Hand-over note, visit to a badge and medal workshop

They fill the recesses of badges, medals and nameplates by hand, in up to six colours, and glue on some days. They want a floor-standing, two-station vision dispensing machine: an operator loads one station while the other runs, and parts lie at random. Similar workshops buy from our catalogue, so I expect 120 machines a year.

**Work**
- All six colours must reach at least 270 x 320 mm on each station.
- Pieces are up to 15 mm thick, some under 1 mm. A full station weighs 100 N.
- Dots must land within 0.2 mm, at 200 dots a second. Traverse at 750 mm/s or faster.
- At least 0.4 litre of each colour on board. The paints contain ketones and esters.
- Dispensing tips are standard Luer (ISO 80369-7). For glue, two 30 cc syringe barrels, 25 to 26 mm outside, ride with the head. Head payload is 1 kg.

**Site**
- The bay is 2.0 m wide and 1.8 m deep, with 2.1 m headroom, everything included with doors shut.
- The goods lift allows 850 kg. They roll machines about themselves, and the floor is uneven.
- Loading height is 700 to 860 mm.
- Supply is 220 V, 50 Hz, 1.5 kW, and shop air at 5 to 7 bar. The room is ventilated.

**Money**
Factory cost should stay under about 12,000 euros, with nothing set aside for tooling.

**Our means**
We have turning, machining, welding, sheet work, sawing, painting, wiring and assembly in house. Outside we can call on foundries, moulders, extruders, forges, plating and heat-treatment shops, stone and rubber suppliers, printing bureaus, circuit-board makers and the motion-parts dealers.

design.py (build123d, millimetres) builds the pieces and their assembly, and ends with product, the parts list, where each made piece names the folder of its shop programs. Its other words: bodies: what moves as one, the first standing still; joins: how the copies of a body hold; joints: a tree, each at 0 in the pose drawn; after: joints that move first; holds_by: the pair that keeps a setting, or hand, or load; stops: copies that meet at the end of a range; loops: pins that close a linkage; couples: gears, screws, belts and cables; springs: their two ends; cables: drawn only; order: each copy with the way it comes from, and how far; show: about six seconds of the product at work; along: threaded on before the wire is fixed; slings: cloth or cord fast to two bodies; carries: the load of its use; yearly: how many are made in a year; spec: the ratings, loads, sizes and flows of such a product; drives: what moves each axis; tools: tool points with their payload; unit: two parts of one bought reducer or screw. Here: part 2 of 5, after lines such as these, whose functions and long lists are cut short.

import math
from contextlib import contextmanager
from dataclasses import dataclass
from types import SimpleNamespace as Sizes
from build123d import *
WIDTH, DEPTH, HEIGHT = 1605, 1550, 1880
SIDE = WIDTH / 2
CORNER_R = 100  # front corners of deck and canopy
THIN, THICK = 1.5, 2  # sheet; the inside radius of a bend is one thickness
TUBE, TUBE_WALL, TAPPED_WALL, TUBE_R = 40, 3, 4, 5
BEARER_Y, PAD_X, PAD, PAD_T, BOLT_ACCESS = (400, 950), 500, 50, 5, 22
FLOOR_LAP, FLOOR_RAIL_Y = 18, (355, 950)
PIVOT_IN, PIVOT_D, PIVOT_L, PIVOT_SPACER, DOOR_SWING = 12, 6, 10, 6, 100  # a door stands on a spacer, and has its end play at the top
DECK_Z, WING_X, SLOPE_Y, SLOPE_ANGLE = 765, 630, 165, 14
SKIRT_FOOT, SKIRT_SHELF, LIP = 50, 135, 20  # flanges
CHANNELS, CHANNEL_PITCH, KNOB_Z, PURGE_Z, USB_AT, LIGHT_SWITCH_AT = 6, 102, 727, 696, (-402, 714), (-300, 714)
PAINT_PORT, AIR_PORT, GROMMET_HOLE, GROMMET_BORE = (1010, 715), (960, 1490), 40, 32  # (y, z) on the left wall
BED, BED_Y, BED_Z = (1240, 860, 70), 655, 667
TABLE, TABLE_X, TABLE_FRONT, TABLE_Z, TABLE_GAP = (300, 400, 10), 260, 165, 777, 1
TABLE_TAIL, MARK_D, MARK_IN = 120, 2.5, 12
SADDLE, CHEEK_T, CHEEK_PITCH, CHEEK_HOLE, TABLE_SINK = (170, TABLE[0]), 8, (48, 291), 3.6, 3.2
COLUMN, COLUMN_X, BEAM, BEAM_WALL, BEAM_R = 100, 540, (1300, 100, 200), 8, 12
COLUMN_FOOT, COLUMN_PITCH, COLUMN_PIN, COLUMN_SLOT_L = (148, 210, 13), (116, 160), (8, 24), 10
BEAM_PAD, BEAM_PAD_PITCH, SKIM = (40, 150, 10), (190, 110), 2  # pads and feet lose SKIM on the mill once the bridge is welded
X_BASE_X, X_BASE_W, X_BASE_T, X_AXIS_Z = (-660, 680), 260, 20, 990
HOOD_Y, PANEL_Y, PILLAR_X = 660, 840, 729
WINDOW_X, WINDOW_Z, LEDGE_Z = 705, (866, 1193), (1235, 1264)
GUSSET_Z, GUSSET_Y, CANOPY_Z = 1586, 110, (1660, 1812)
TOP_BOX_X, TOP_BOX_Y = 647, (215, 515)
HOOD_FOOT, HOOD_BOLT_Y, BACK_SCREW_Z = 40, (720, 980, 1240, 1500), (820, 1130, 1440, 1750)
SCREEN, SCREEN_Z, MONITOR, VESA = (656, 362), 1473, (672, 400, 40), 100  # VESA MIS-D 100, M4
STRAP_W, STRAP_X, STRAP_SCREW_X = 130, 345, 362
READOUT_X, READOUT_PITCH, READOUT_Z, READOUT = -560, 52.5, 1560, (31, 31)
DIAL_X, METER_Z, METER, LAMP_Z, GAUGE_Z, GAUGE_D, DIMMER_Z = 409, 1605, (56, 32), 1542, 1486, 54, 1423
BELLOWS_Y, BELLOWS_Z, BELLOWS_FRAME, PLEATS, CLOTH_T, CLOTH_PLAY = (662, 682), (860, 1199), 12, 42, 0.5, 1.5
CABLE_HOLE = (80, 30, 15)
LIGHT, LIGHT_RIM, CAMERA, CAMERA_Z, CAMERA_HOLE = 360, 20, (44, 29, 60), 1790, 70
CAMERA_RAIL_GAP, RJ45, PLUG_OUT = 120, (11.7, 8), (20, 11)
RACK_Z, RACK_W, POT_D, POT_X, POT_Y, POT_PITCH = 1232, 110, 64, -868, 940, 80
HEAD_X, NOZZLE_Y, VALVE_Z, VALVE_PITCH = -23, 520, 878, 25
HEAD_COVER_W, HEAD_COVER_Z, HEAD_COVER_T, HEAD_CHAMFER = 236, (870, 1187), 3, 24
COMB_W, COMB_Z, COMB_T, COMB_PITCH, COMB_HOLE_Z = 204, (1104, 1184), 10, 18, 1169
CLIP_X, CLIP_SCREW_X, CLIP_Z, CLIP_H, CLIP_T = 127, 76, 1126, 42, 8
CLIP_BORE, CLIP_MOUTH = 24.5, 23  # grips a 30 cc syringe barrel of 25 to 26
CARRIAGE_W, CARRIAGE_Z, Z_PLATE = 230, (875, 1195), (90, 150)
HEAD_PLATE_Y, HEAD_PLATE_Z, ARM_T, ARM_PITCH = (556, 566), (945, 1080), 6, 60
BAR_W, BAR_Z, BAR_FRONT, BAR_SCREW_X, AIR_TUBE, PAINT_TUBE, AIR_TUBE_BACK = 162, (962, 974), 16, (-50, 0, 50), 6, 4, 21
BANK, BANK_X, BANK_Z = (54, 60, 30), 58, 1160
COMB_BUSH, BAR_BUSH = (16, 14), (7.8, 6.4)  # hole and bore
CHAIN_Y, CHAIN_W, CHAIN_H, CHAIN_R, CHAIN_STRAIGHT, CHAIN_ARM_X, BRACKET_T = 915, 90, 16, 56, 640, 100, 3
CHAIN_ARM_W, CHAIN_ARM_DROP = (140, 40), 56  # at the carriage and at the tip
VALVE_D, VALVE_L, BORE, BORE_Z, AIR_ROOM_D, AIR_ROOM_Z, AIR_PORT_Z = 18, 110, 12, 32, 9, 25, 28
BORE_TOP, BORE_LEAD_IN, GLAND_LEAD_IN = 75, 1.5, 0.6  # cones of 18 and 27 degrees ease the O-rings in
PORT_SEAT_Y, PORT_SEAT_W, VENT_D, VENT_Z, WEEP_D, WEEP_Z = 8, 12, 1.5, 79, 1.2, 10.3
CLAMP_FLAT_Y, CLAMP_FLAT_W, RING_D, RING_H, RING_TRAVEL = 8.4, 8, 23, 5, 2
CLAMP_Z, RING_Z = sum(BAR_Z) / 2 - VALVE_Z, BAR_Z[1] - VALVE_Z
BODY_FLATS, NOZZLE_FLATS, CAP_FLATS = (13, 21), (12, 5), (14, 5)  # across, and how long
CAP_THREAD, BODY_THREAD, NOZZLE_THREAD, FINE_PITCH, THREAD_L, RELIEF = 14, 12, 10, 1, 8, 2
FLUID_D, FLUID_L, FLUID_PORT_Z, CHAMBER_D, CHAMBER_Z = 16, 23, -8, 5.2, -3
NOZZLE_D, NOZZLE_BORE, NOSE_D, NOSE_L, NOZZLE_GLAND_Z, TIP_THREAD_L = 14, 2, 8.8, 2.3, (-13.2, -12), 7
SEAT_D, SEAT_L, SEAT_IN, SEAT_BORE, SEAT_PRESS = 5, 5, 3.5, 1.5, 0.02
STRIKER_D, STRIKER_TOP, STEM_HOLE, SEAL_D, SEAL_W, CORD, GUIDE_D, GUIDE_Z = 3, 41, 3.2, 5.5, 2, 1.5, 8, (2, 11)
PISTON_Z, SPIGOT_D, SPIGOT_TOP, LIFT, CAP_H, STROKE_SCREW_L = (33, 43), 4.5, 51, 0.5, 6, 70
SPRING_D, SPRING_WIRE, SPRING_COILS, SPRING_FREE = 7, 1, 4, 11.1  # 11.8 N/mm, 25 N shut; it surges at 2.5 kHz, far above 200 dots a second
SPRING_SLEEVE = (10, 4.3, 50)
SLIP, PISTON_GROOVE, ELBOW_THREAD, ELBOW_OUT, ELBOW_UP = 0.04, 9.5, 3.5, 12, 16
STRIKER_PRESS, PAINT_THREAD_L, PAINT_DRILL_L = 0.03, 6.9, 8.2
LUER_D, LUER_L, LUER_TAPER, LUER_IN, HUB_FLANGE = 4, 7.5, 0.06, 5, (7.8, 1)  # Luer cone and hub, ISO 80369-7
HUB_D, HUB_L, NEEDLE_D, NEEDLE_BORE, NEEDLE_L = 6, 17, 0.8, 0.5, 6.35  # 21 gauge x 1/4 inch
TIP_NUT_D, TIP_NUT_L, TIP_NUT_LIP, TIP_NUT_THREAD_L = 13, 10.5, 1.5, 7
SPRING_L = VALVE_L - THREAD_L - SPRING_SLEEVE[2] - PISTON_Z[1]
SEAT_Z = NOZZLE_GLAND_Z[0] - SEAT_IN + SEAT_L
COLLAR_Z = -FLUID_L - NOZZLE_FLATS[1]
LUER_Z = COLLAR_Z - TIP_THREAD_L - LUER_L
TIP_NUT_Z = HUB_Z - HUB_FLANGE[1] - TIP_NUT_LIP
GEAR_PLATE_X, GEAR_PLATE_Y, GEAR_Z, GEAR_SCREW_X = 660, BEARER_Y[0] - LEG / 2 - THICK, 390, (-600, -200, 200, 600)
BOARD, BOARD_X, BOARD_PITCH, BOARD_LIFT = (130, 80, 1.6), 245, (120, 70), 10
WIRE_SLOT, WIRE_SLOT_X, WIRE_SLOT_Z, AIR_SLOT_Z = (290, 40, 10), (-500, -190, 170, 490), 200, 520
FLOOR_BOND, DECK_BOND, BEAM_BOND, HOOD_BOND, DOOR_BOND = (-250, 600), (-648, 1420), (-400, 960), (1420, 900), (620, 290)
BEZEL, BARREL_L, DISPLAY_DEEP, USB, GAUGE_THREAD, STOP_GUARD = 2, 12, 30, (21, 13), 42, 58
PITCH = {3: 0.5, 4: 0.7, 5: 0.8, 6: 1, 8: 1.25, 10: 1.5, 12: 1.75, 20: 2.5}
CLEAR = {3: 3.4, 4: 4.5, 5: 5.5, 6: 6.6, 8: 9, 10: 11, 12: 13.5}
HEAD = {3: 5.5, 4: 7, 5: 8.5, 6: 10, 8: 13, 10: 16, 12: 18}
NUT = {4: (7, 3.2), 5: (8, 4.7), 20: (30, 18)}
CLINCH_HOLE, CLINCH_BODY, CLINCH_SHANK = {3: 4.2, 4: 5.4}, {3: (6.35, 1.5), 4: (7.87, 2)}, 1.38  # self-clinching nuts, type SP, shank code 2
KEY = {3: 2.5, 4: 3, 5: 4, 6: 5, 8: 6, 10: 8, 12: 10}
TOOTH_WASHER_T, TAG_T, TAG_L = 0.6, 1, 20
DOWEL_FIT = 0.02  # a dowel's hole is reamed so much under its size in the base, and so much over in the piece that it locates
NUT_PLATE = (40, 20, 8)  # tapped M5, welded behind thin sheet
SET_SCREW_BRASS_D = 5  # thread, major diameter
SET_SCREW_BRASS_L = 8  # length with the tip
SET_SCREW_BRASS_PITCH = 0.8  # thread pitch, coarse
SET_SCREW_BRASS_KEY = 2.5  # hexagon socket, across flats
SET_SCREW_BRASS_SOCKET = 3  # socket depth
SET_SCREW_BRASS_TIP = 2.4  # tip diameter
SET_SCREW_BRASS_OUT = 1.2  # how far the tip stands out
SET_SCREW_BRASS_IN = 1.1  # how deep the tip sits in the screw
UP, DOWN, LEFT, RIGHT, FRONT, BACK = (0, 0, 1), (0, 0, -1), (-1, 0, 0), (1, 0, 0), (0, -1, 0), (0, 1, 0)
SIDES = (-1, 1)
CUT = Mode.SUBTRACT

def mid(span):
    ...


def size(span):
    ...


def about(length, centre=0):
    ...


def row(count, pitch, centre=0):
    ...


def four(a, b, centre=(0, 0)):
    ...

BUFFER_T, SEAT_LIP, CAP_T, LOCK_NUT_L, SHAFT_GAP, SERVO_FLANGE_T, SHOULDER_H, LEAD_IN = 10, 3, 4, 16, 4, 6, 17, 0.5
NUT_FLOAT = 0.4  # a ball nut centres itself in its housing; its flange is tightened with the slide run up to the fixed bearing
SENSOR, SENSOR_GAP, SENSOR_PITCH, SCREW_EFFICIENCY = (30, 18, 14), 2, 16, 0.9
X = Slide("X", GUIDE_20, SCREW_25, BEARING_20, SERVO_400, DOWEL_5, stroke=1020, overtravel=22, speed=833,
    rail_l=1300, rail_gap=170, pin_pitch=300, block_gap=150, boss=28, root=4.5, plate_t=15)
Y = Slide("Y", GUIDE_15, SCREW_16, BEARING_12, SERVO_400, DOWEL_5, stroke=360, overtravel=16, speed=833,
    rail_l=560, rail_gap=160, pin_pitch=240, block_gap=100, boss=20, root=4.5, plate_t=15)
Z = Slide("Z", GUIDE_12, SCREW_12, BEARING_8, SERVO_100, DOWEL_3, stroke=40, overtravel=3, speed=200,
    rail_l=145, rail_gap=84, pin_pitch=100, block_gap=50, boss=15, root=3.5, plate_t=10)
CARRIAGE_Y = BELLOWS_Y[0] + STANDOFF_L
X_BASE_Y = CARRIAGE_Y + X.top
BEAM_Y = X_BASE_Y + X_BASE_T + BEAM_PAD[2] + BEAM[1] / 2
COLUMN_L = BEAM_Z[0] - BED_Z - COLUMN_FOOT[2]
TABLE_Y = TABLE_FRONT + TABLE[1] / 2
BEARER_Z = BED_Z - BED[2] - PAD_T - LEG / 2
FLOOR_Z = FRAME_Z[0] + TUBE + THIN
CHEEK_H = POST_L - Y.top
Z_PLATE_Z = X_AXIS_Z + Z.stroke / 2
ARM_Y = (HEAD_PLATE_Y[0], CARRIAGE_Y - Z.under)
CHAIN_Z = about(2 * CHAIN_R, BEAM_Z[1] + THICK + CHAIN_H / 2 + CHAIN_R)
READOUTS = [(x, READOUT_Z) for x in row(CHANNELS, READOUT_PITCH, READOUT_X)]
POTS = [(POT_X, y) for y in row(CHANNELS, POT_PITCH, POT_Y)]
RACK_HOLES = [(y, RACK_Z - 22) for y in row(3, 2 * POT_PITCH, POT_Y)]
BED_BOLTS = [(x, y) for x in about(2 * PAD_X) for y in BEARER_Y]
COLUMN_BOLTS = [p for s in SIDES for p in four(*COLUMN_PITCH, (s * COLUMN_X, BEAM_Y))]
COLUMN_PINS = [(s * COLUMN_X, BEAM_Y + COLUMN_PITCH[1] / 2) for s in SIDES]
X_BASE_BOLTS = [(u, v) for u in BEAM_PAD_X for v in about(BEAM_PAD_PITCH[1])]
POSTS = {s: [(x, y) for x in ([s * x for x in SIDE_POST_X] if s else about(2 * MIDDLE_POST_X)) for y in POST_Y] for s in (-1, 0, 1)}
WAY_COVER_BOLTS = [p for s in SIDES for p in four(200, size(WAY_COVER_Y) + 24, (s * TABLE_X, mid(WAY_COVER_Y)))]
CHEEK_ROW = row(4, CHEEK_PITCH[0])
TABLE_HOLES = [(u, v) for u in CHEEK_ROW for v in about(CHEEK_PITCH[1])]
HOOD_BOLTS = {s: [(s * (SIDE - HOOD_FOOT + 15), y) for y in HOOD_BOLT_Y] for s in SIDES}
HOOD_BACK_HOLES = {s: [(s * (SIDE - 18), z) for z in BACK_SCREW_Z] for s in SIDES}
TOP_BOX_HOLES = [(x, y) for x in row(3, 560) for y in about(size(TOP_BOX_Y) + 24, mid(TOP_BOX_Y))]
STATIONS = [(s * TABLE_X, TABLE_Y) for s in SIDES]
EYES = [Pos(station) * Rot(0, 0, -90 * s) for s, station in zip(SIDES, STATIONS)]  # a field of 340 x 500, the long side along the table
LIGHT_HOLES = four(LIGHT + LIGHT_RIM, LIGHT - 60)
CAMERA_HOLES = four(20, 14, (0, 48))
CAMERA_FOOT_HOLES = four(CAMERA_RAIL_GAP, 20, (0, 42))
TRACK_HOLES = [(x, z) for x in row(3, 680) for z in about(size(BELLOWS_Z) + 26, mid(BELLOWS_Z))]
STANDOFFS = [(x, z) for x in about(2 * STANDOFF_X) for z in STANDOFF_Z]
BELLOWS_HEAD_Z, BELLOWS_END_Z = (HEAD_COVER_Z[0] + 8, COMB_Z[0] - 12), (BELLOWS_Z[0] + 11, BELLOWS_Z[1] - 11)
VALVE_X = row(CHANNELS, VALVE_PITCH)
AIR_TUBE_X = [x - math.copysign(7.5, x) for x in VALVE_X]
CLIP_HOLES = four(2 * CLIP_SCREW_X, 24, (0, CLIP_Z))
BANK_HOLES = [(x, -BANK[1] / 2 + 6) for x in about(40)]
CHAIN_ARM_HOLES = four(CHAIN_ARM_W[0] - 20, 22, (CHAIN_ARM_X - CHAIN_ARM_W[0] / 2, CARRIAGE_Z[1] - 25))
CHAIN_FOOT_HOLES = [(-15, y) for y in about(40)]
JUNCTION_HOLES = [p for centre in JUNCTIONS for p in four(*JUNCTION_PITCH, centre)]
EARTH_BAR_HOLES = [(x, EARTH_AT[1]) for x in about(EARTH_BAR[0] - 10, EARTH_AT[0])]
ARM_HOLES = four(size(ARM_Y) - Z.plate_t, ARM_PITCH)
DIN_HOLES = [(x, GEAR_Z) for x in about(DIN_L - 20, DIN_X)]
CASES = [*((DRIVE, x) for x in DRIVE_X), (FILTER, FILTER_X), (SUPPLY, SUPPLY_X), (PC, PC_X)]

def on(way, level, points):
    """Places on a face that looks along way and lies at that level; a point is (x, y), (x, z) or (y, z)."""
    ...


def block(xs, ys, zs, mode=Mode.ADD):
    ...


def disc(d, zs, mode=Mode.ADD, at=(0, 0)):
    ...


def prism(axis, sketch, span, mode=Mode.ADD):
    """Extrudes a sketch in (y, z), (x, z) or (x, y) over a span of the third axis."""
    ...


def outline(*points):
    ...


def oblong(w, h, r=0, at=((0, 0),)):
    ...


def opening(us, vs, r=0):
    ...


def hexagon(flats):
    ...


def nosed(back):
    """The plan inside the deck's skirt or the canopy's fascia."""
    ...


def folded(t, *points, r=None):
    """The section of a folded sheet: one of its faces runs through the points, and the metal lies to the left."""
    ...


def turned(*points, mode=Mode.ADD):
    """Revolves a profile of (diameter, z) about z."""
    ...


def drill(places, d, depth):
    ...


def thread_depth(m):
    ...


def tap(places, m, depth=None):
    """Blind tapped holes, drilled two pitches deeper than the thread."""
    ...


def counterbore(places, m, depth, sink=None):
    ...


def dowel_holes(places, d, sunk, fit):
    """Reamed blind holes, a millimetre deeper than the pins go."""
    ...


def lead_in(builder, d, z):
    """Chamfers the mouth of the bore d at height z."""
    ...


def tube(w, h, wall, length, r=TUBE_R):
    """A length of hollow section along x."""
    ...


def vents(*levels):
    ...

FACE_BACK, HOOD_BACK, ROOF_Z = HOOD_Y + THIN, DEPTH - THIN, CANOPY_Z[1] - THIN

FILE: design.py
def hood_side(s):
    low, rear = DECK_Z + 2 * THICK, HOOD_BACK - 2 * THICK
    with BuildPart() as side:
        wall = outline((FACE_BACK, low), (rear, low), (rear, CANOPY_Z[1]), (GUSSET_Y, CANOPY_Z[1]), (GUSSET_Y, CANOPY_Z[0]), (FACE_BACK, GUSSET_Z))
        prism("x", wall, (SIDE - THICK, SIDE))
        prism("y", folded(THICK, (SIDE - HOOD_FOOT, DECK_Z), (SIDE, DECK_Z), (SIDE, DECK_Z + LIP)), (FACE_BACK, rear))
        prism("z", folded(THICK, (SIDE, HOOD_BACK - LIP), (SIDE, HOOD_BACK), (SIDE - HOOD_FOOT, HOOD_BACK)), (low, CANOPY_Z[1]))
        drill(on(UP, DECK_Z + THICK, HOOD_BOLTS[1]), CLEAR[5] + 0.5, THICK)
        drill(on(BACK, HOOD_BACK, HOOD_BACK_HOLES[1]), CLINCH_HOLE[4], THICK)
        if s < 0:
            drill(on(RIGHT, SIDE, [AIR_PORT]), GROMMET_HOLE, THICK)
            drill(on(RIGHT, SIDE, RACK_HOLES), CLEAR[6], THICK)
            mirror(about=Plane.YZ, mode=Mode.REPLACE)
    return side.part


def make_left_upright():
    return hood_side(-1)


def make_right_upright():
    return hood_side(1)


def make_pillar_cheek():
    """The inner wall of a pillar and of its gusset."""
    rear, low, blunt = PANEL_Y + THIN, LEDGE_Z[0] - 5, 20
    fall = blunt * (CANOPY_Z[0] - GUSSET_Z) / (FACE_BACK - GUSSET_Y)
    with BuildPart() as cheek:
        wall = outline((FACE_BACK, low), (rear, LEDGE_Z[1] - 5), (rear, CANOPY_Z[0]), (GUSSET_Y + blunt, CANOPY_Z[0]),
            (GUSSET_Y + blunt, CANOPY_Z[0] - fall), (FACE_BACK, GUSSET_Z))
        prism("x", wall, about(THIN))
    return cheek.part


def make_instrument_panel():
    sill = SCREEN_Z - SCREEN[1] / 2
    with BuildPart() as panel:
        prism("x", folded(THIN, (PANEL_Y, ROOF_Z), (PANEL_Y, LEDGE_Z[1]), (FACE_BACK, LEDGE_Z[0])), about(2 * PILLAR_X))
        with BuildSketch(Plane.XZ.offset(-PANEL_Y)):
            with Locations((0, SCREEN_Z)):
                RectangleRounded(*SCREEN, 14)
            with Locations((0, sill)):  # reaches the monitor's keys
                Trapezoid(100, 16, 50, rotation=180, align=(Align.CENTER, Align.MIN))
            with Locations(*READOUTS):
                Rectangle(READOUT[0] - 2 * BEZEL, READOUT[1] - 2 * BEZEL)
            with Locations((DIAL_X, METER_Z)):
                Rectangle(METER[0] - 2 * BEZEL, METER[1] - 2 * BEZEL)
            for z, d in ((LAMP_Z, 22), (GAUGE_Z, GAUGE_THREAD), (DIMMER_Z, 12)):
                with Locations((DIAL_X, z)):
                    Circle((d + 0.3) / 2)
        extrude(amount=-THIN, mode=CUT)
        prism("y", oblong(*CABLE_HOLE, [(0, mid(CANOPY_Z))]), (PANEL_Y, PANEL_Y + THIN), CUT)  # cables to cameras and lights
    return panel.part


def make_bellows_track():
    """The lower track, about the bellows' middle height; turned over it is the upper one."""
    seat, front, rear = -size(BELLOWS_Z) / 2 - 0.5, FACE_BACK + NUT_PLATE[2], BELLOWS_Y[1]
    with BuildPart() as track:
        section = folded(THIN, (rear, seat + 18), (rear, seat), (front, seat), (front, seat - LIP))
        prism("x", section, about(2 * (WINDOW_X + LIP)))
        drill(on(BACK, rear + THIN, [(x, BELLOWS_END_Z[0] - mid(BELLOWS_Z)) for x in about(2 * WINDOW_X + BELLOWS_FRAME)]), CLEAR[4], THIN)
        drill(on(BACK, front + THIN, [(x, z - mid(BELLOWS_Z)) for x, z in TRACK_HOLES[::2]]), CLEAR[5], THIN)
    return track.part


def make_soffit():
    with BuildPart() as soffit:
        with BuildSketch():
            add(nosed(PANEL_Y))
            with Locations(*STATIONS):
                RectangleRounded(LIGHT + 2, LIGHT + 2, 3, mode=CUT)
                with Locations(*LIGHT_HOLES):
                    Circle(CLINCH_HOLE[3] / 2, mode=CUT)
        extrude(amount=THIN)
    return soffit.part


def make_fascia():
    with BuildPart() as fascia:
        extrude(folded(THICK, (-SIDE, GUSSET_Y), (-SIDE, 0), (SIDE, 0), (SIDE, GUSSET_Y), r=CORNER_R - THICK), size(CANOPY_Z), dir=UP)
    return fascia.part


def make_canopy_roof():
    with BuildPart() as roof:
        with BuildSketch():
            add(nosed(PANEL_Y + THIN))
            with Locations(*EYES):
                with Locations((0, (CAMERA[1] - CAMERA_HOLE) / 2 + 8)):
                    RectangleRounded(CAMERA_HOLE, CAMERA_HOLE, 10, mode=CUT)
                with Locations(*CAMERA_FOOT_HOLES):
                    Circle(CLEAR[5] / 2, mode=CUT)
            with Locations(*TOP_BOX_HOLES):
                Circle(CLINCH_HOLE[3] / 2, mode=CUT)
        extrude(amount=THIN)
    return roof.part


def make_camera_rail():  # two span the canopy and hold the cameras still
    with BuildPart() as rail:
        tube(TUBE, TUBE, TAPPED_WALL, WIDTH - 2 * THICK)
        drill(on(UP, TUBE / 2, [(s * (TABLE_X + out), 0) for s in SIDES for _, out in CAMERA_FOOT_HOLES[:2]]), 4, TAPPED_WALL)
    return rail.part


def make_rear_roof():
    front, rear, top = PANEL_Y + THIN, HOOD_BACK - 2 * THICK, CANOPY_Z[1]
    with BuildPart() as roof:
        prism("x", folded(THIN, (rear, top - HOOD_FOOT), (rear, top), (front, top), (front, top - HOOD_FOOT)), about(WIDTH - 2 * THICK))
    return roof.part


def make_hood_back():
    top = CANOPY_Z[1] + 2 * THIN + 0.5
    with BuildPart() as back:
        prism("x", folded(THIN, (DEPTH, DECK_Z + 0.5), (DEPTH, top), (DEPTH - LIP, top)), about(WIDTH - 4 * THICK))
        drill(on(BACK, DEPTH, HOOD_BACK_HOLES[-1] + HOOD_BACK_HOLES[1]), CLEAR[5], THIN)
        prism("y", vents(SCREEN_Z + 150), (HOOD_BACK, DEPTH), CUT)
    return back.part


def make_top_box():
    (x0, x1), (y0, y1), foot, edge = about(2 * TOP_BOX_X), TOP_BOX_Y, CANOPY_Z[1] + THIN, 2 * THIN
    with BuildPart() as box:
        prism("x", folded(THIN, (y1 + LIP, foot), (y1, foot), (y1, HEIGHT), (y0, HEIGHT), (y0, foot), (y0 - LIP, foot)), (x0 + edge, x1 - edge))
        prism("y", folded(THIN, (x1, foot - 1), (x1, HEIGHT), (x0, HEIGHT), (x0, foot - 1)), (y0 + edge, y1 - edge))
        drill(on(UP, foot, TOP_BOX_HOLES), CLEAR[3] + 0.4, THIN)
    return box.part


def make_camera_bracket():  # about the camera's axis, on the roof
    back, t = CAMERA[1] / 2, BRACKET_T
    with BuildPart() as bracket:
        prism("x", folded(t, (back, 42), (back, 0), (back + 46, 0)), about(CAMERA_RAIL_GAP + 20))
        drill(on(BACK, back + t, [(x, z + CAMERA_Z - CANOPY_Z[1]) for x, z in CAMERA_HOLES]), CLEAR[3], t)
        drill(on(UP, t, CAMERA_FOOT_HOLES), CLEAR[4], t)
    return bracket.part


def make_monitor_strap():  # from the back of the instrument panel
    foot, deep, end = NUT_PLATE[2], MONITOR[2], STRAP_SCREW_X + 12
    with BuildPart() as strap:
        prism("z", folded(THICK, (-end, foot), (-STRAP_X, foot), (-STRAP_X, deep), (STRAP_X, deep), (STRAP_X, foot), (end, foot)), about(STRAP_W))
        drill(on(BACK, deep + THICK, four(VESA, VESA)), CLEAR[4], THICK)
        drill(on(BACK, foot + THICK, four(2 * STRAP_SCREW_X, VESA)), CLEAR[5], THICK)
    return strap.part


def make_pot_rack():
    (y0, y1), tip, t = about(CHANNELS * POT_PITCH + 30, POT_Y), -SIDE - RACK_W, BRACKET_T
    edge = 2 * t
    with BuildPart() as rack:
        prism("x", folded(t, (y1, RACK_Z - 45), (y1, RACK_Z), (y0, RACK_Z), (y0, RACK_Z - 45)), (tip, -SIDE - edge))
        prism("y", outline((tip, RACK_Z - 18), (tip, RACK_Z - 45), (-SIDE - edge, RACK_Z - 45)), (y0, y1), CUT)
        prism("y", folded(t, (-SIDE, RACK_Z - 60), (-SIDE, RACK_Z), (tip, RACK_Z)), (y0 + edge, y1 - edge))
        drill(on(UP, RACK_Z, POTS), POT_D + 1, t)
        drill(on(RIGHT, -SIDE, RACK_HOLES), CLEAR[5], t)
    return rack.part


def lugs(case):
    """The fixing holes of a drive, filter, supply or computer, above and below its case."""
    return [(x, y) for x in (about(case[0] - 40) if case[0] > 120 else [0]) for y in about(case[1] + 16)]


def make_mounting_plate():
    rear = GEAR_PLATE_Y + THICK
    with BuildPart() as plate:
        prism("x", folded(THICK, (rear - 28, FLOOR_Z), (rear, FLOOR_Z), (rear, BEARER_Z + LIP)), about(2 * GEAR_PLATE_X))
        drill(on(UP, FLOOR_Z + THICK, [(x, FLOOR_RAIL_Y[0]) for x in GEAR_SCREW_X]), CLEAR[5], THICK)
        with BuildSketch(Plane.XZ.offset(-rear)):
            with Locations(*[(x, BEARER_Z) for x in GEAR_SCREW_X]):
                Circle(CLEAR[5] / 2)
            with Locations(*[(x + u, GEAR_Z + v) for case, x in CASES for u, v in lugs(case)], *DIN_HOLES, *EARTH_BAR_HOLES):
                Circle(CLINCH_HOLE[4] / 2)
            with Locations(*four(*BOARD_PITCH, (BOARD_X, GEAR_Z))):
                Circle(CLINCH_HOLE[3] / 2)
            with Locations(*[(x, z) for x in WIRE_SLOT_X for z in (WIRE_SLOT_Z, AIR_SLOT_Z)]):  # cables below the units, warm air above them
                RectangleRounded(*WIRE_SLOT)
        extrude(amount=THICK, mode=CUT)
    return plate.part


def make_valve_board():  # six low-side switches for the solenoids
    with BuildPart() as board:
        extrude(oblong(*BOARD[:2]), BOARD[2])
        with Locations(*four(*BOARD_PITCH)):
            Hole(3.2 / 2)
    return board.part


# ---------------------------------------------------------------- bridge and slides
X_FRAME = on(FRONT, X_BASE_Y, [(0, X_AXIS_Z)])[0]
Y_FRAMES = [Pos(s * TABLE_X, TABLE_Y + Y.stroke / 2, BED_Z) * Rot(0, 0, 90) for s in SIDES]
Z_FRAME = X_FRAME * Pos(HEAD_X, 0, X.top) * Rot(0, 0, 90)


def make_bed_pad():
    with BuildPart() as pad:
        extrude(oblong(2 * PAD, PAD, 3), PAD_T)
        Hole(CLEAR[12] / 2)
    return pad.part


def make_column_foot():
    with BuildPart() as foot:
        extrude(oblong(*COLUMN_FOOT[:2], 8), COLUMN_FOOT[2])
        with Locations(*four(*COLUMN_PITCH)):
            Hole(CLEAR[10] / 2)
        Hole(30 / 2)  # vents the column
        with BuildSketch(), Locations((0, COLUMN_PITCH[1] / 2)):  # H7 wide; squares the bridge to the Y rails, and leaves its span free
            SlotOverall(COLUMN_SLOT_L, COLUMN_PIN[0] + DOWEL_FIT)
        extrude(amount=COLUMN_FOOT[2], mode=CUT)
    return foot.part


def make_column():
    with BuildPart() as column:
        tube(COLUMN, COLUMN, BEAM_WALL, COLUMN_L, BEAM_R)
    return column.part


def make_beam():
    with BuildPart() as beam:
        tube(BEAM[1], BEAM[2], BEAM_WALL, BEAM[0], BEAM_R)
        drill(on(FRONT, -BEAM[1] / 2, X_BASE_BOLTS), CLEAR[8], BEAM_WALL)  # room for the tap behind each pad
        drill(on(UP, BEAM[2] / 2, [(x, y + CHAIN_Y - BEAM_Y) for x, y in CHAIN_FOOT_HOLES]), 5, BEAM_WALL)
        drill(on(BACK, BEAM[1] / 2, [(BEAM_BOND[0], BEAM_BOND[1] - X_AXIS_Z)]), 5, BEAM_WALL)
    return beam.part


def make_beam_pad():
    """Six of them, milled to one plane, are the seat of the X base."""
    with BuildPart() as pad:
        extrude(oblong(*BEAM_PAD[:2], 5), BEAM_PAD[2])
        with GridLocations(0, BEAM_PAD_PITCH[1], 1, 2):
            Hole(8 / 2)
    return pad.part


def make_x_base():
    with BuildPart() as base:
        prism("z", opening(X_BASE_X, about(X_BASE_W), 6), (-X_BASE_T, 0))
        counterbore(on(UP, 0, X_BASE_BOLTS), 8, X_BASE_T)
        for m, points in X.base_taps:
            tap(on(UP, 0, points), m)
        for sunk, points in X.base_pins:
            dowel_holes(on(UP, 0, points), X.dowel.d, sunk, -DOWEL_FIT)
    return base.part


def slide_plate(a, xs, ys):
    """The moving plate of a slide, top face in z = 0, with the screws of its four blocks and its nut housing."""
    prism("z", opening(xs, ys, 2), (-a.plate_t, 0))
    counterbore(on(UP, 0, a.block_holes), a.guide.bolt, a.plate_t, a.block_sink)
    counterbore(on(UP, 0, a.housing_holes), a.screw.bolt, a.plate_t)


def make_carriage():
    def front(points):
        return on(UP, 0, [(x, z - X_AXIS_Z) for x, z in points])

    with BuildPart() as carriage:
        slide_plate(X, about(CARRIAGE_W), [z - X_AXIS_Z for z in CARRIAGE_Z])
        for m, points in Z.base_taps:
            tap(on(UP, 0, [(-v, u) for u, v in points]), m)
        for sunk, points in Z.base_pins:
            dowel_holes(on(UP, 0, [(-v, u) for u, v in points]), Z.dowel.d, sunk, -DOWEL_FIT)
        tap(front(STANDOFFS), 5, 10)
        tap(front([(s * BANK_X + x, BANK_Z + z) for s in SIDES for x, z in BANK_HOLES]), 4)
        counterbore(front(CHAIN_ARM_HOLES), 4, X.plate_t, 6)
    return carriage.part


def make_saddle():
    with BuildPart() as saddle:
        slide_plate(Y, about(SADDLE[0]), about(SADDLE[1]))
        tap(on(UP, 0, TABLE_HOLES), 3)
    return saddle.part


def make_z_plate():
    with BuildPart() as plate:
        slide_plate(Z, about(Z_PLATE[0]), about(Z_PLATE[1]))
        for s, way in zip(SIDES, (FRONT, BACK)):
            tap(on(way, s * Z_PLATE[1] / 2, [(u, -Z.plate_t / 2) for u in about(ARM_PITCH)]), 4)
    return plate.part


def make_table_cheek():
    """Two stand on a saddle, beside the way cover, and the table's screws clamp them; each runs in a slot of 10 mm, too narrow for a finger."""
    outside = (SADDLE[1] - CHEEK_PITCH[1]) / 2
    with BuildPart() as cheek:
        extrude(opening(about(SADDLE[0]), (outside - CHEEK_T, outside), 2), CHEEK_H)
        with Locations(*[(u, 0) for u in CHEEK_ROW]):
            Hole(CHEEK_HOLE / 2)
    return cheek.part


def make_table():
    """Behind the 400 x 300 work area a tail stays under the hood at every stroke, so that no edge closes on a hand there."""
    with BuildPart() as table:
        extrude(opening((-TABLE[1] / 2, TABLE[1] / 2 + TABLE_TAIL), about(TABLE[0]), 2), TABLE[2])
        counterbore(on(UP, TABLE[2], TABLE_HOLES), 3, TABLE[2], TABLE_SINK)
        # the camera finds the table by these four marks, whatever the canopy does
        drill(on(UP, TABLE[2], four(TABLE[1] - 2 * MARK_IN, TABLE[0] - 2 * MARK_IN)), MARK_D, 1)
    return table.part


def riser(a):
    """Lies on the two blocks of one rail and lifts the moving plate over the screw."""
    with BuildPart() as bar:
        extrude(oblong(round(a.block_gap + a.guide.steel) + 4, a.guide.block[1], 2), a.under - a.guide.top)
        with GridLocations(a.block_gap, 0, 2, 1), GridLocations(*a.guide.holes, 2, 2):
            Hole(CLEAR[a.guide.bolt] / 2)
    return bar.part


def pedestal(a, boss, feet, bolt, t):
    """A block that stands on two feet, with the screw's axis along z and its seat toward -y."""
    with BuildSketch() as section:
        add(opening(about(2 * boss), (-a.height, boss)))
        add(opening(about(feet + 2 * bolt + 2), (-a.height, SHOULDER_H - a.height)))
        fillet(section.vertices().group_by(Axis.Y)[1].sort_by(Axis.X)[1:3], a.root)
        chamfer(section.vertices().group_by(Axis.Y)[-1], 1)
    extrude(section.sketch, t)
    drill(on(FRONT, -a.height, [(x, t / 2) for x in about(feet)]), CLEAR[bolt], SHOULDER_H)
    dowel_holes(on(FRONT, -a.height, [(x, t / 2) for x in about(a.dowel.pitch)]), a.dowel.d, a.dowel.length / 2, DOWEL_FIT)


def fixed_block(a):
    with BuildPart() as housing:
        pedestal(a, a.boss, a.feet, a.screw.bolt, a.fixed_t)
        disc(a.screw.d + 4, (0, SEAT_LIP), CUT)
        disc(a.bearing.d, (SEAT_LIP, a.fixed_t), CUT)  # H7, for the pair of angular contact bearings
        lead_in(housing, a.bearing.d, a.fixed_t)
        tap(on(UP, a.fixed_t, four(a.bearing.cap, a.bearing.cap)), a.bearing.cap_bolt)
    return housing.part


def tail_block(a):
    with BuildPart() as housing:
        pedestal(a, a.boss, a.feet, a.screw.bolt, a.tail_t)
        disc(a.screw.d + 4, (0, SEAT_LIP), CUT)
        disc(a.bearing.d, (SEAT_LIP - 1, a.tail_t), CUT)  # H7; the outer ring floats
        lead_in(housing, a.bearing.d, a.tail_t)
    return housing.part


def bearing_cap(a):
    with BuildPart() as cap:
        side = a.bearing.cap + 2 * a.bearing.cap_bolt + 4
        extrude(oblong(side, side, 4), CAP_T)
        Hole(a.bearing.d / 2 - 2)
        with GridLocations(a.bearing.cap, a.bearing.cap, 2, 2):
            Hole(CLEAR[a.bearing.cap_bolt] / 2)
    return cap.part


def motor_bracket(a):
    servo = a.servo
    with BuildPart() as bracket:
        pedestal(a, servo.flange / 2 + 1, a.bracket_feet, servo.bolt, servo.bracket_t)
        Hole(servo.spigot / 2)  # H7, for the servo's spigot
        lead_in(bracket, servo.spigot, servo.bracket_t)
        with Locations(*a.motor_holes):
            Hole(servo.bolt / 2)
    return bracket.part


def nut_housing(a):
    """The nut's flange bears on z = 0, the moving plate on +y."""
    screw, top = a.screw, a.under - a.height
    with BuildPart() as housing:
        prism("z", opening(about(a.housing_pitch[1] + 2 * screw.bolt + 2), (-top, top), 2), (-a.housing_l, 0))
        Hole((screw.nut_d + NUT_FLOAT) / 2)
        lead_in(housing, screw.nut_d + NUT_FLOAT, 0)
        tap(on(UP, 0, a.flange_holes), screw.bolt)
        tap(on(BACK, top, four(*a.housing_pitch[::-1], (0, -a.housing_l / 2))), screw.bolt)
    return housing.part


def buffer(a):
    """The nut runs against this rubber ring at the end of its travel."""
    with BuildPart() as ring:
        disc(a.screw.nut_d, (0, BUFFER_T))
        Hole(a.screw.d / 2 + 1)
    return ring.part


def make_x_riser():
    return riser(X)


def make_y_riser():
    return riser(Y)


def make_z_riser():
    return riser(Z)


def make_x_fixed_block():
    return fixed_block(X)


def make_y_fixed_block():
    return fixed_block(Y)


def make_z_fixed_block():
    return fixed_block(Z)


def make_x_tail_block():
    return tail_block(X)


def make_y_tail_block():
    return tail_block(Y)


def make_z_tail_block():
    return tail_block(Z)


def make_x_bearing_cap():
    return bearing_cap(X)


def make_y_bearing_cap():
    return bearing_cap(Y)


def make_z_bearing_cap():
    return bearing_cap(Z)


def make_x_nut_housing():
    return nut_housing(X)


def make_y_nut_housing():
    return nut_housing(Y)


def make_z_nut_housing():
    return nut_housing(Z)


def make_x_buffer():
    return buffer(X)


def make_y_buffer():
    return buffer(Y)


def make_z_buffer():
    return buffer(Z)


def make_motor_bracket():
    return motor_bracket(X)


def make_z_motor_bracket():
    return motor_bracket(Z)


def make_chain_arm():
    """A shelf from the carriage's back over the beam. It carries the drag chain's moving end, and takes its pull edgewise; x is from the head's middle."""
    back, t, top = CARRIAGE_Y + X.plate_t, BRACKET_T, CHAIN_Z[1] - CHAIN_H / 2
    end, (root, tip) = CHAIN_Y + CHAIN_W / 2 + CHAIN_H, [CHAIN_ARM_X - w for w in CHAIN_ARM_W]
    with BuildPart() as arm:
        prism("x", folded(t, (end, top), (back, top), (back, top - CHAIN_ARM_DROP)), (root, CHAIN_ARM_X))
        prism("z", outline((root, back + LIP), (tip, end), (root, end)), (top - t, top), CUT)
        drill(on(UP, top, [(CHAIN_ARM_X + x, CHAIN_Y + y) for x, y in CHAIN_FOOT_HOLES]), 5, t)
        drill(on(FRONT, back, CHAIN_ARM_HOLES), CLINCH_HOLE[4], t)
    return arm.part


def make_chain_tray():
    y0, y1 = about(CHAIN_W + 2 * CHAIN_H + 12)
    with BuildPart() as tray:
        prism("x", folded(THICK, (y0, LIP), (y0, 0), (y1, 0), (y1, LIP)), (-30, CHAIN_STRAIGHT))
        drill(on(UP, THICK, CHAIN_FOOT_HOLES), CLEAR[6], THICK)
    return tray.part


# ---------------------------------------------------------------- head; x is from the head's middle
def gable(w, zs):
    """A plate's outline with its two upper corners cut off."""
    with BuildSketch() as sketch:
        add(opening(about(w), zs))
        chamfer(sketch.vertices().group_by(Axis.Y)[-1], HEAD_CHAMFER)
    return sketch.sketch


def make_head_cover():
    with BuildPart() as cover:
        with BuildSketch(Plane.XZ):
            add(gable(HEAD_COVER_W, HEAD_COVER_Z))
            with Locations(*[(x, X_AXIS_Z) for x in about(Z_PLATE[1] + ARM_T)]):
                RectangleRounded(ARM_T + 4, Z_PLATE[0] + Z.stroke + 8, 2, mode=CUT)
            with Locations((0, COMB_HOLE_Z)):
                RectangleRounded(CHANNELS * COMB_PITCH + 4, 18, 4, mode=CUT)
            with Locations(*STANDOFFS):
                Circle(CLEAR[5] / 2, mode=CUT)
            with Locations(*[(x, z) for x in about(HEAD_COVER_W - BELLOWS_FRAME) for z in BELLOWS_HEAD_Z]):
                Circle(CLEAR[4] / 2, mode=CUT)
        extrude(amount=HEAD_COVER_T)
    return cover.part


def make_tube_comb():
    with BuildPart() as comb:
        prism("y", gable(COMB_W, COMB_Z), (0, COMB_T))
        drill(on(FRONT, 0, [(x, COMB_HOLE_Z) for x in row(CHANNELS, COMB_PITCH)]), COMB_BUSH[0], COMB_T)
        counterbore(on(FRONT, 0, [p for p in STANDOFFS if p[1] > COMB_Z[0]]), 5, COMB_T)
        drill(on(FRONT, 0, CLIP_HOLES), 4, COMB_T)
    return comb.part


def make_barrel_clip():
    """The right clip, on the comb's face at y = 0; turned upside down it is the left one."""
    centre = (CLIP_X, -12)
    with BuildPart() as clip:
        with BuildSketch():
            add(opening((CLIP_SCREW_X - 8, CLIP_X - 8), (-CLIP_T, 0), 1))
            with Locations(centre):
                Circle(CLIP_BORE / 2 + 4)
                Circle(CLIP_BORE / 2, mode=CUT)
                Rectangle(CLIP_MOUTH, CLIP_BORE, align=(Align.CENTER, Align.MAX), mode=CUT)
        extrude(amount=CLIP_H / 2, both=True)
        drill(on(BACK, 0, [(x, z - CLIP_Z) for x, z in CLIP_HOLES if x > 0]), CLEAR[4], CLIP_T)
    return clip.part


def make_head_arm():
    with BuildPart() as arm:
        with BuildSketch():
            RectangleRounded(size(ARM_Y) + 8, Z_PLATE[0], 4)
            RectangleRounded(size(ARM_Y) - 50, Z_PLATE[0] - 44, 12, mode=CUT)
            with Locations(*ARM_HOLES):
                Circle(CLEAR[4] / 2, mode=CUT)
        extrude(amount=ARM_T)
    return arm.part


def make_head_plate():
    t = size(HEAD_PLATE_Y)
    with BuildPart() as plate:
        prism("y", opening(about(Z_PLATE[1]), HEAD_PLATE_Z, 4), (0, t))
        counterbore(on(BACK, t, [(x, mid(BAR_Z)) for x in BAR_SCREW_X]), 4, t)
        drill(on(BACK, t, JUNCTION_HOLES), CLEAR[4], t)
        for s, way in zip(SIDES, (LEFT, RIGHT)):
            tap(on(way, s * Z_PLATE[1] / 2, [(t / 2, z) for z in about(ARM_PITCH, Z_PLATE_Z)]), 4)
    return plate.part

def make_valve_bar():
    """Holds the six valves; each hangs on its height ring and is locked by a set screw from the front. The nozzles' line is y = 0."""
    back, h = HEAD_PLATE_Y[0] - NOZZLE_Y, size(BAR_Z)
    with BuildPart() as bar:
        half = [(BAR_W / 2, -BAR_FRONT), (BAR_W / 2, back / 2), (BAR_W / 2 - 10, back)]
        prism("z", outline(*half, *[(-x, y) for x, y in reversed(half)]), (0, h))
        with Locations(*on(DOWN, 0, [(x, 0) for x in VALVE_X])):
            CounterSinkHole(VALVE_D / 2, VALVE_D / 2 + LEAD_IN, h, 90)
        drill(on(UP, h, [(x, AIR_TUBE_BACK) for x in AIR_TUBE_X]), BAR_BUSH[0], h)
        drill(on(FRONT, -BAR_FRONT, [(x, h / 2) for x in VALVE_X]), 5, BAR_FRONT)
        tap(on(BACK, back, [(x, h / 2) for x in BAR_SCREW_X]), 4)
    return bar.part


AIR_SEAT, PAINT_SEAT = on(BACK, PORT_SEAT_Y, [(0, AIR_PORT_Z)]), on(FRONT, -BODY_FLATS[0] / 2, [(0, FLUID_PORT_Z)])


def cone(small, large, zs):
    """A bore's lead-in, from its mouth at the first height."""
    turned((0, zs[0]), (large, zs[0]), (small, zs[1]), (0, zs[1]), mode=CUT)


def make_air_body():
    with BuildPart() as body:
        disc(VALVE_D - SLIP, (0, VALVE_L))
        chamfer(body.edges().filter_by(GeomType.CIRCLE), LEAD_IN)
        disc(CAP_THREAD, (VALVE_L - THREAD_L - 2, VALVE_L), CUT)
        disc(CAP_THREAD - FINE_PITCH, (BORE_TOP, VALVE_L), CUT)  # the piston's ring passes thread and vent untouched
        cone(BORE, CAP_THREAD - FINE_PITCH, (BORE_TOP, BORE_TOP - BORE_LEAD_IN))
        disc(BORE, (BORE_Z, VALVE_L), CUT)
        disc(AIR_ROOM_D, (AIR_ROOM_Z, BORE_Z), CUT)
        disc(STEM_HOLE, (0, AIR_ROOM_Z), CUT)
        disc(SEAL_D, (0, GUIDE_Z[1] + SEAL_W), CUT)
        cone(SEAL_D, SEAL_D + GLAND_LEAD_IN, (GUIDE_Z[1], GUIDE_Z[1] + GLAND_LEAD_IN))
        disc(BODY_THREAD - FINE_PITCH, (0, GUIDE_Z[1]), CUT)
        disc(BODY_THREAD, (0, THREAD_L + 1.5), CUT)
        block(about(VALVE_D), (PORT_SEAT_Y, VALVE_D), about(PORT_SEAT_W, AIR_PORT_Z), CUT)  # for the solenoid's sealing washer
        drill(AIR_SEAT, 5, PORT_SEAT_Y)
        drill(on(BACK, VALVE_D / 2, [(0, VENT_Z)]), VENT_D, VALVE_D / 2)  # vents the spring's room
        drill(on(BACK, VALVE_D / 2, [(0, WEEP_Z)]), WEEP_D, VALVE_D / 2)  # weeps between the paint seal and the air seal
        block(about(VALVE_D), (-VALVE_D, -CLAMP_FLAT_Y), about(CLAMP_FLAT_W, CLAMP_Z), CUT)  # the set screw bears here, and clocks the valve
    return body.part


def make_height_ring():
    """Knurled, on the air body's upper thread; it rests on the bar and lifts its needle by 1 mm a turn."""
    with BuildPart() as ring:
        disc(RING_D, (RING_Z, RING_Z + RING_H))
        chamfer(ring.edges().sort_by(Axis.Z)[0], LEAD_IN)
        disc(VALVE_D, (RING_Z, VALVE_L), CUT)
    return ring.part


def spigot(m, root, end):
    """The profile of a threaded spigot of fine pitch, from its relief at the shoulder to its chamfered end."""
    way, core = math.copysign(1, end - root), m - 1.5 * FINE_PITCH
    return [(core, root), (core, root + way * RELIEF), (m, root + way * RELIEF), (m, end - way * LEAD_IN), (m - 2 * LEAD_IN, end), (0, end)]


def spanner_flats(across, zs):
    for s in SIDES:
        block(about(VALVE_D), (s * across / 2, s * VALVE_D), zs, CUT)


def make_fluid_body():
    with BuildPart() as body:
        turned((0, -FLUID_L), (NOZZLE_D, -FLUID_L), (FLUID_D, 6 - FLUID_L), (FLUID_D, 0), *spigot(BODY_THREAD, 0, THREAD_L))
        disc(GUIDE_D, (GUIDE_Z[0], THREAD_L), CUT)
        disc(SEAL_D, (GUIDE_Z[0] - SEAL_W, THREAD_L), CUT)
        cone(SEAL_D, SEAL_D + GLAND_LEAD_IN, (GUIDE_Z[0], GUIDE_Z[0] - GLAND_LEAD_IN))
        Hole(STEM_HOLE / 2)
        disc(CHAMBER_D, (-FLUID_L, CHAMBER_Z), CUT)
        disc(NOZZLE_THREAD - FINE_PITCH, (-FLUID_L, NOZZLE_GLAND_Z[1]), CUT)  # the nozzle's O-ring seals on this floor, and keeps the thread dry
        disc(NOZZLE_THREAD, (-FLUID_L, NOZZLE_GLAND_Z[1] - RELIEF), CUT)
        spanner_flats(BODY_FLATS[0], (-FLUID_L, BODY_FLATS[1] - FLUID_L))
        drill(PAINT_SEAT, 5, PAINT_THREAD_L)
        drill(PAINT_SEAT, 5 - PITCH[5], PAINT_DRILL_L)
    return body.part


def make_nozzle():
    """The carbide seat is pressed into its nose; its other end is a Luer cone below the thread for the tip nut."""
    nose, core, root = NOZZLE_GLAND_Z[0], NOZZLE_THREAD - 1.5 * FINE_PITCH, LUER_Z + LUER_L
    with BuildPart() as nozzle:
        turned((0, nose), (NOSE_D, nose), (NOSE_D, nose - NOSE_L), (NOZZLE_THREAD, nose - NOSE_L - LEAD_IN), (NOZZLE_THREAD, RELIEF - FLUID_L),
            (core, RELIEF - FLUID_L), (core, -FLUID_L), (NOZZLE_D, -FLUID_L), (NOZZLE_D, COLLAR_Z), *spigot(NOZZLE_THREAD, COLLAR_Z, root))
        turned((0, root), (LUER_D + LUER_TAPER * LUER_L, root), (LUER_D, LUER_Z), (0, LUER_Z))
        disc(SEAT_D - SEAT_PRESS, (nose - SEAT_IN, nose), CUT)
        disc(NOZZLE_BORE, (LUER_Z, nose), CUT)
        spanner_flats(NOZZLE_FLATS[0], (COLLAR_Z, -FLUID_L))
    return nozzle.part


def make_tip_nut():
    """Knurled; it draws the needle's hub onto the cone, and comes off by hand with the valve shut."""
    top = TIP_NUT_Z + TIP_NUT_L
    with BuildPart() as nut:
        disc(TIP_NUT_D, (TIP_NUT_Z, top))
        chamfer(nut.edges().filter_by(GeomType.CIRCLE), LEAD_IN)
        disc(HUB_D + 0.2, (TIP_NUT_Z, top), CUT)
        disc(NOZZLE_THREAD - FINE_PITCH, (TIP_NUT_Z + TIP_NUT_LIP, top), CUT)
        disc(NOZZLE_THREAD, (top - TIP_NUT_THREAD_L, top), CUT)
    return nut.part


def make_valve_cap():
    top = VALVE_L + CAP_H
    with BuildPart() as cap:
        turned((0, top), (FLUID_D, top), (FLUID_D, VALVE_L), *spigot(CAP_THREAD, VALVE_L, VALVE_L - THREAD_L))
        disc(4, (0, top), CUT)
        spanner_flats(CAP_FLATS[0], (top - CAP_FLATS[1], top))
    return cap.part


def make_stem_guide():
    with BuildPart() as guide:
        disc(GUIDE_D - 0.05, GUIDE_Z)
        chamfer(guide.edges().sort_by(Axis.Z)[0], LEAD_IN)
        disc(STRIKER_D + 0.1, GUIDE_Z, CUT)
    return guide.part


def make_piston():
    d, (low, high), (g0, g1) = BORE - 0.1, PISTON_Z, about(SEAL_W, mid(PISTON_Z))
    with BuildPart() as piston:
        turned((0, low), (d - 2 * LEAD_IN, low), (d, low + LEAD_IN), (d, g0), (PISTON_GROOVE, g0), (PISTON_GROOVE, g1), (d, g1), (d, high),
            (SPIGOT_D, high), (SPIGOT_D, SPIGOT_TOP), (0, SPIGOT_TOP))
        disc(STRIKER_D - STRIKER_PRESS, (low, STRIKER_TOP), CUT)  # the striker is pressed in to the floor, which takes its blows
    return piston.part


def make_valve_spring():
    with BuildPart() as spring:
        disc(SPRING_D, (0, SPRING_L))
        Hole(SPRING_D / 2 - SPRING_WIRE)
    return spring.part


# ---------------------------------------------------------------- bought: fasteners
def make_cap_screw(m, length):
    with BuildPart() as screw:
        turned((0, -length), (0.8 * m, -length), (m, 0.1 * m - length), (m, 0), (HEAD[m], 0), (HEAD[m], m), (0, m))
        prism("z", hexagon(KEY[m]), (0.45 * m, m), CUT)
    return screw.part


def make_button_screw(m, length):
    with BuildPart() as screw:
        turned((0, -length), (m, -length), (m, 0), (1.9 * m, 0), (1.75 * m, 0.22 * m), (0.85 * m, 0.55 * m), (0, 0.55 * m))
        prism("z", hexagon(m / 2 + 0.5), (0.15 * m, m), CUT)
    return screw.part


def make_set_screw_brass_screw():
    up = (Align.CENTER, Align.CENTER, Align.MIN)
    with BuildPart() as screw:
        with Locations((0, 0, SET_SCREW_BRASS_OUT)):
            Cylinder(SET_SCREW_BRASS_D / 2, SET_SCREW_BRASS_L - SET_SCREW_BRASS_OUT, align=up)
        chamfer(screw.edges().filter_by(GeomType.CIRCLE), 0.6 * SET_SCREW_BRASS_PITCH)
        with Locations((0, 0, SET_SCREW_BRASS_OUT)):
            Cylinder(SET_SCREW_BRASS_TIP / 2, SET_SCREW_BRASS_IN, align=up, mode=Mode.SUBTRACT)
        with BuildSketch(Plane.XY.offset(SET_SCREW_BRASS_L)):
            RegularPolygon(SET_SCREW_BRASS_KEY / 2, 6, major_radius=False)
        extrude(amount=-SET_SCREW_BRASS_SOCKET, mode=Mode.SUBTRACT)
    return screw.part


def make_set_screw_brass_tip():
    with BuildPart() as tip:
        Cylinder(SET_SCREW_BRASS_TIP / 2, SET_SCREW_BRASS_OUT + SET_SCREW_BRASS_IN, align=(Align.CENTER, Align.CENTER, Align.MIN))
        chamfer(tip.edges().sort_by(Axis.Z)[0], 0.08 * SET_SCREW_BRASS_TIP)
    return tip.part


def make_nut(m):
    with BuildPart() as nut:
        extrude(hexagon(NUT[m][0]), NUT[m][1])
        Hole(m / 2)
    return nut.part


def make_panel_nut(d):
    with BuildPart() as nut:
        extrude(hexagon(d + 4), 4)
        Hole(d / 2)
    return nut.part


def make_standoff(m, length, stud):
    with BuildPart() as post:
        extrude(hexagon({3: 5.5, 5: 10}[m]), length)
        disc(m, (-stud, 0))
        disc(m, (length - thread_depth(m), length), CUT)
    return post.part


def make_tooth_washer():
    with BuildPart() as washer:
        disc(10, (0, TOOTH_WASHER_T))
        Hole(5.3 / 2)
        with PolarLocations(5, 8):
            Box(2.4, 1.2, 2, mode=CUT)
    return washer.part


def make_clinch_nut(m):
    with BuildPart() as nut:
        disc(CLINCH_BODY[m][0], (0, CLINCH_BODY[m][1]))
        disc(CLINCH_HOLE[m], (-CLINCH_SHANK, 0))
        Hole(m / 2)
    return nut.part


def make_shoulder_screw(shoulder, thread_l):
    with BuildPart() as screw:
        turned((0, -thread_l), (5, -thread_l), (5, 0), (PIVOT_D, 0), (PIVOT_D, shoulder), (10, shoulder), (10, shoulder + 4.5), (0, shoulder + 4.5))
        prism("z", hexagon(3), (shoulder + 2, shoulder + 6), CUT)
    return screw.part


def make_dowel(d, length):
    with BuildPart() as pin:
        disc(d, (0, length))
        chamfer(pin.edges().filter_by(GeomType.CIRCLE), 0.1 * d)
    return pin.part


def make_pivot_spacer():
    with BuildPart() as spacer:
        disc(14, (0, PIVOT_SPACER))
        Hole((PIVOT_D + 0.2) / 2)
    return spacer.part


def make_o_ring(bore):
    with BuildPart() as ring:
        Torus((bore + CORD) / 2, CORD / 2)
    return ring.part


# ---------------------------------------------------------------- bought: bed and motion parts
def bed_inserts():
    """Thread size and places of the steel inserts that are bonded into the stone, in the machine's frame."""
    slides = [(m, [frame * Pos(p) for frame in Y_FRAMES for p in points]) for m, points in Y.base_taps]
    posts = [p for points in POSTS.values() for p in points]
    return [*slides, (5, on(UP, BED_Z, posts + WAY_COVER_BOLTS)), (10, on(UP, BED_Z, COLUMN_BOLTS)), (12, on(DOWN, BED_Z - BED[2], BED_BOLTS))]


def make_bed():
    with BuildPart() as bed:
        block(about(BED[0]), about(BED[1], BED_Y), (BED_Z - BED[2], BED_Z))
        chamfer(bed.edges(), 2)
        for m, places in bed_inserts():
            drill(places, m, thread_depth(m))
        for sunk, points in Y.base_pins:  # in bonded steel bushes, jig-bored
            dowel_holes([frame * Pos(p) for frame in Y_FRAMES for p in points], Y.dowel.d, sunk, -DOWEL_FIT)
        dowel_holes(on(UP, BED_Z, COLUMN_PINS), COLUMN_PIN[0], COLUMN_PIN[1] / 2, -DOWEL_FIT)
    return bed.part


def rail_section(guide, play=0):
    w, waist, h = guide.w / 2 + play, guide.waist / 2 + play, guide.h
    half = [(w, -play), (w, 0.45 * h), (waist, 0.58 * h), (waist, 0.68 * h), (w, 0.8 * h), (w, h + play)]
    return outline(*half, *[(-y, z) for y, z in reversed(half)])


def make_rail(a):
    guide = a.guide
    with BuildPart() as rail:
        prism("x", rail_section(guide), about(a.rail_l))
        with Locations(*[(u, 0, guide.h) for u in a.rail_row]):
            CounterBoreHole(guide.hole / 2, guide.head / 2, guide.sink)
    return rail.part


def make_guide_block(a):
    guide = a.guide
    with BuildPart() as carriage:
        block(about(guide.steel), about(guide.block[1]), (guide.gap, guide.top))
        block(about(guide.block[0]), about(guide.block[1] - 1), (guide.gap, guide.top - 1))  # end caps with wipers
        prism("x", rail_section(guide, 0.05), about(guide.block[0]), CUT)
        drill(on(UP, guide.top, four(*guide.holes)), guide.bolt, guide.deep)
    return carriage.part


def make_ball_screw(a):
    d, journal, end, (groove, clip) = a.screw.d, a.bearing.bore, a.screw.end_d, a.bearing.groove
    seat = -a.shoulder - a.bearing.w
    with BuildPart() as screw:
        turned((0, seat - 4), (journal - 1, seat - 4), (journal, seat - 3.5), (journal, seat - clip - 0.1), (groove, seat - clip - 0.1),
            (groove, seat), (journal, seat), (journal, -a.shoulder),
               (d, -a.shoulder), (d, a.shoulder), (journal, a.shoulder), (journal, a.journal_end), (end, a.journal_end), (end, a.tip - LEAD_IN),
                   (end - 1, a.tip), (0, a.tip))
    return screw.part


def make_ball_nut(a):
    screw = a.screw
    flange = (-screw.nut_l / 2, screw.flange_t - screw.nut_l / 2)
    with BuildPart() as nut:
        disc(screw.flange_d, flange)
        block(about(screw.flange_d), about(screw.flat), flange, Mode.INTERSECT)
        disc(screw.nut_d - 0.03, about(screw.nut_l))  # g6
        Hole(screw.d / 2 + 0.2)
        with Locations(*a.flange_holes):
            Hole(CLEAR[screw.bolt] / 2)
    return nut.part


def ball_row(bearing, play=0, mode=Mode.ADD):
    with Locations((0, 0, bearing.w / 2)):
        Torus(bearing.ring / 2 + bearing.w / 6, bearing.w / 4 + play, mode=mode)


def make_outer_ring(a):
    """With the balls and the two seals."""
    d, w, inside = a.bearing.d, a.bearing.w, a.bearing.ring + 0.1
    with BuildPart() as ring:
        turned((inside, 0.5), (d - 5, 0.5), (d - 5, 0), (d, 0), (d, w), (d - 5, w), (d - 5, w - 0.5), (inside, w - 0.5))
        ball_row(a.bearing)
    return ring.part


def make_inner_ring(a):
    with BuildPart() as ring:
        disc(a.bearing.ring, (0, a.bearing.w))
        ball_row(a.bearing, 0.03, CUT)
        Hole(a.bearing.bore / 2)
    return ring.part


def make_lock_nut(a):
    with BuildPart() as nut:
        disc(a.bearing.ring, (0, LOCK_NUT_L))
        prism("z", hexagon(a.bearing.ring + 2), (CAP_T + 5, LOCK_NUT_L))
        Hole(a.bearing.bore / 2)
    return nut.part


def make_circlip(a):
    groove, t = a.bearing.groove
    with BuildPart() as clip:
        disc(groove + 4, (0, t))
        Hole(groove / 2)
        block(about(2), (0, groove), (0, t), CUT)
    return clip.part


def make_coupling(a):
    half, d = a.screw.end_l - 1 + SHAFT_GAP / 2, a.servo.coupling
    with BuildPart() as coupling:
        turned((a.screw.end_d, -half), (d, -half), (d, -3), (d - 4, -3), (d - 4, -1), (d, -1), (d, 1), (d - 4, 1), (d - 4, 3), (d, 3), (d, half),
            (a.screw.end_d, half))
        disc(a.servo.shaft, (0, half), CUT)
        for s in SIDES:  # each hub is slit, with its clamp screw across the slit
            block((0, d), about(1), (s * 4, s * half), CUT)
            drill(on(BACK, d / 2, [(d / 3, s * (half + 3) / 2)]), d / 6, d / 3)
    return coupling.part


def make_servo(a):
    """Stator, encoder and, on Z, the brake; the flange is z = 0 and the shaft points to -z."""
    servo = a.servo
    with BuildPart() as motor:
        extrude(oblong(servo.flange, servo.flange, 3), SERVO_FLANGE_T)
        with BuildSketch() as case:
            Rectangle(servo.flange, servo.flange)
            chamfer(case.vertices(), servo.flange / 4 + 3)
        extrude(amount=servo.length - 24)
        disc(servo.flange - 4, (0, servo.length))
        disc(servo.spigot - 0.03, (-3, 0))
        disc(servo.shaft + 0.1, (-3, servo.length - 10), CUT)
        disc(servo.flange / 2 + 1, (14, 61), CUT)
        drill(on(UP, SERVO_FLANGE_T, a.motor_holes), CLEAR[servo.bolt], SERVO_FLANGE_T)
    return motor.part


def make_rotor(a):
    with BuildPart() as rotor:
        disc(a.servo.shaft, (-a.servo.shaft_l, a.servo.length - 11))
        disc(a.servo.flange / 2, (15, 60))
    return rotor.part


def make_limit_switch():
    with BuildPart() as switch:
        extrude(oblong(*SENSOR[:2], 1), SENSOR[2])
        with GridLocations(SENSOR_PITCH, 0, 2, 1):
            Hole(CLEAR[3] / 2)
    return switch.part


def bellows_ends(s):
    """The middles of a bellows' two end frames: at the head, and behind the window's edge."""
    return HEAD_X + s * (HEAD_COVER_W - BELLOWS_FRAME) / 2, s * (WINDOW_X + BELLOWS_FRAME / 2)


def make_bellows(s):
    ends = bellows_ends(s)
    creases = row(2 * PLEATS + 1, (size(ends) - BELLOWS_FRAME) / (2 * PLEATS), mid(ends))
    ys, zs = [about(size(span) - 2 * CLOTH_PLAY, mid(span)) for span in (BELLOWS_Y, BELLOWS_Z)]
    zigzag = [(x, ys[1 - k % 2]) for k, x in enumerate(creases)]
    with BuildPart() as bellows:
        prism("z", outline(*[(x, y - 1.5 * CLOTH_T) for x, y in zigzag], *[(x, y + 1.5 * CLOTH_T) for x, y in reversed(zigzag)]), zs)
        for x, inward in ((creases[0], 1), (creases[-1], -1)):  # the flaps that are bonded to the frames
            block((x, x + inward * CLOTH_T), ys, zs)
    return bellows.part


HEAD_FRAME = (BELLOWS_Y[0], BELLOWS_Y[1] - 3), (WINDOW_Z[0] + 3, WINDOW_Z[1] - 3)  # runs 3 clear of the welded hood
HEAD_FRAME_TAPS = on(FRONT, BELLOWS_Y[0], [(0, z) for z in BELLOWS_HEAD_Z])
END_FRAME_TAPS = on(BACK, BELLOWS_Y[1], [(0, z) for z in BELLOWS_END_Z])


def make_bellows_frame(taps, ys, zs):
    with BuildPart() as frame:
        prism("x", opening(ys, zs, 2), about(BELLOWS_FRAME))
        drill(taps, 4, thread_depth(4))
    return frame.part


# ---------------------------------------------------------------- bought: air and paint
STRIKER_BALL_Z = SEAT_Z + STRIKER_D / 2 * (math.sqrt(2) - 1)  # in a cone of 90 degrees that opens to the ball's diameter


def make_striker():
    with BuildPart() as striker:
        disc(STRIKER_D, (STRIKER_BALL_Z, STRIKER_TOP))
        chamfer(striker.edges().sort_by(Axis.Z)[-1], 0.7)
        with Locations((0, 0, STRIKER_BALL_Z)):
            Sphere(STRIKER_D / 2)
    return striker.part


def make_valve_seat():
    low = SEAT_Z - SEAT_L
    with BuildPart() as seat:
        turned((SEAT_BORE, low), (SEAT_D - 1.2, low), (SEAT_D, low + 0.6), (SEAT_D, SEAT_Z - 0.2), (SEAT_D - 0.4, SEAT_Z), (STRIKER_D, SEAT_Z),
            (SEAT_BORE, SEAT_Z - (STRIKER_D - SEAT_BORE) / 2))
    return seat.part


def make_needle():  # its hub's mouth is z = 0
    mouth, (flange, t), end = LUER_D + LUER_TAPER * LUER_IN, HUB_FLANGE, -HUB_L - NEEDLE_L
    with BuildPart() as needle:
        turned((mouth, 0), (flange, 0), (flange, -t), (HUB_D, -t), (HUB_D, -LUER_L), (3, -HUB_L), (NEEDLE_D, -HUB_L), (NEEDLE_D, end), (NEEDLE_BORE, end),
            (NEEDLE_BORE, 5 - HUB_L), (mouth - LUER_TAPER * LUER_L, -LUER_L))
    return needle.part


def make_spring_sleeve():
    d, bore, length = SPRING_SLEEVE
    with BuildPart() as sleeve:
        disc(d, (0, length))
        Hole(bore / 2)
    return sleeve.part
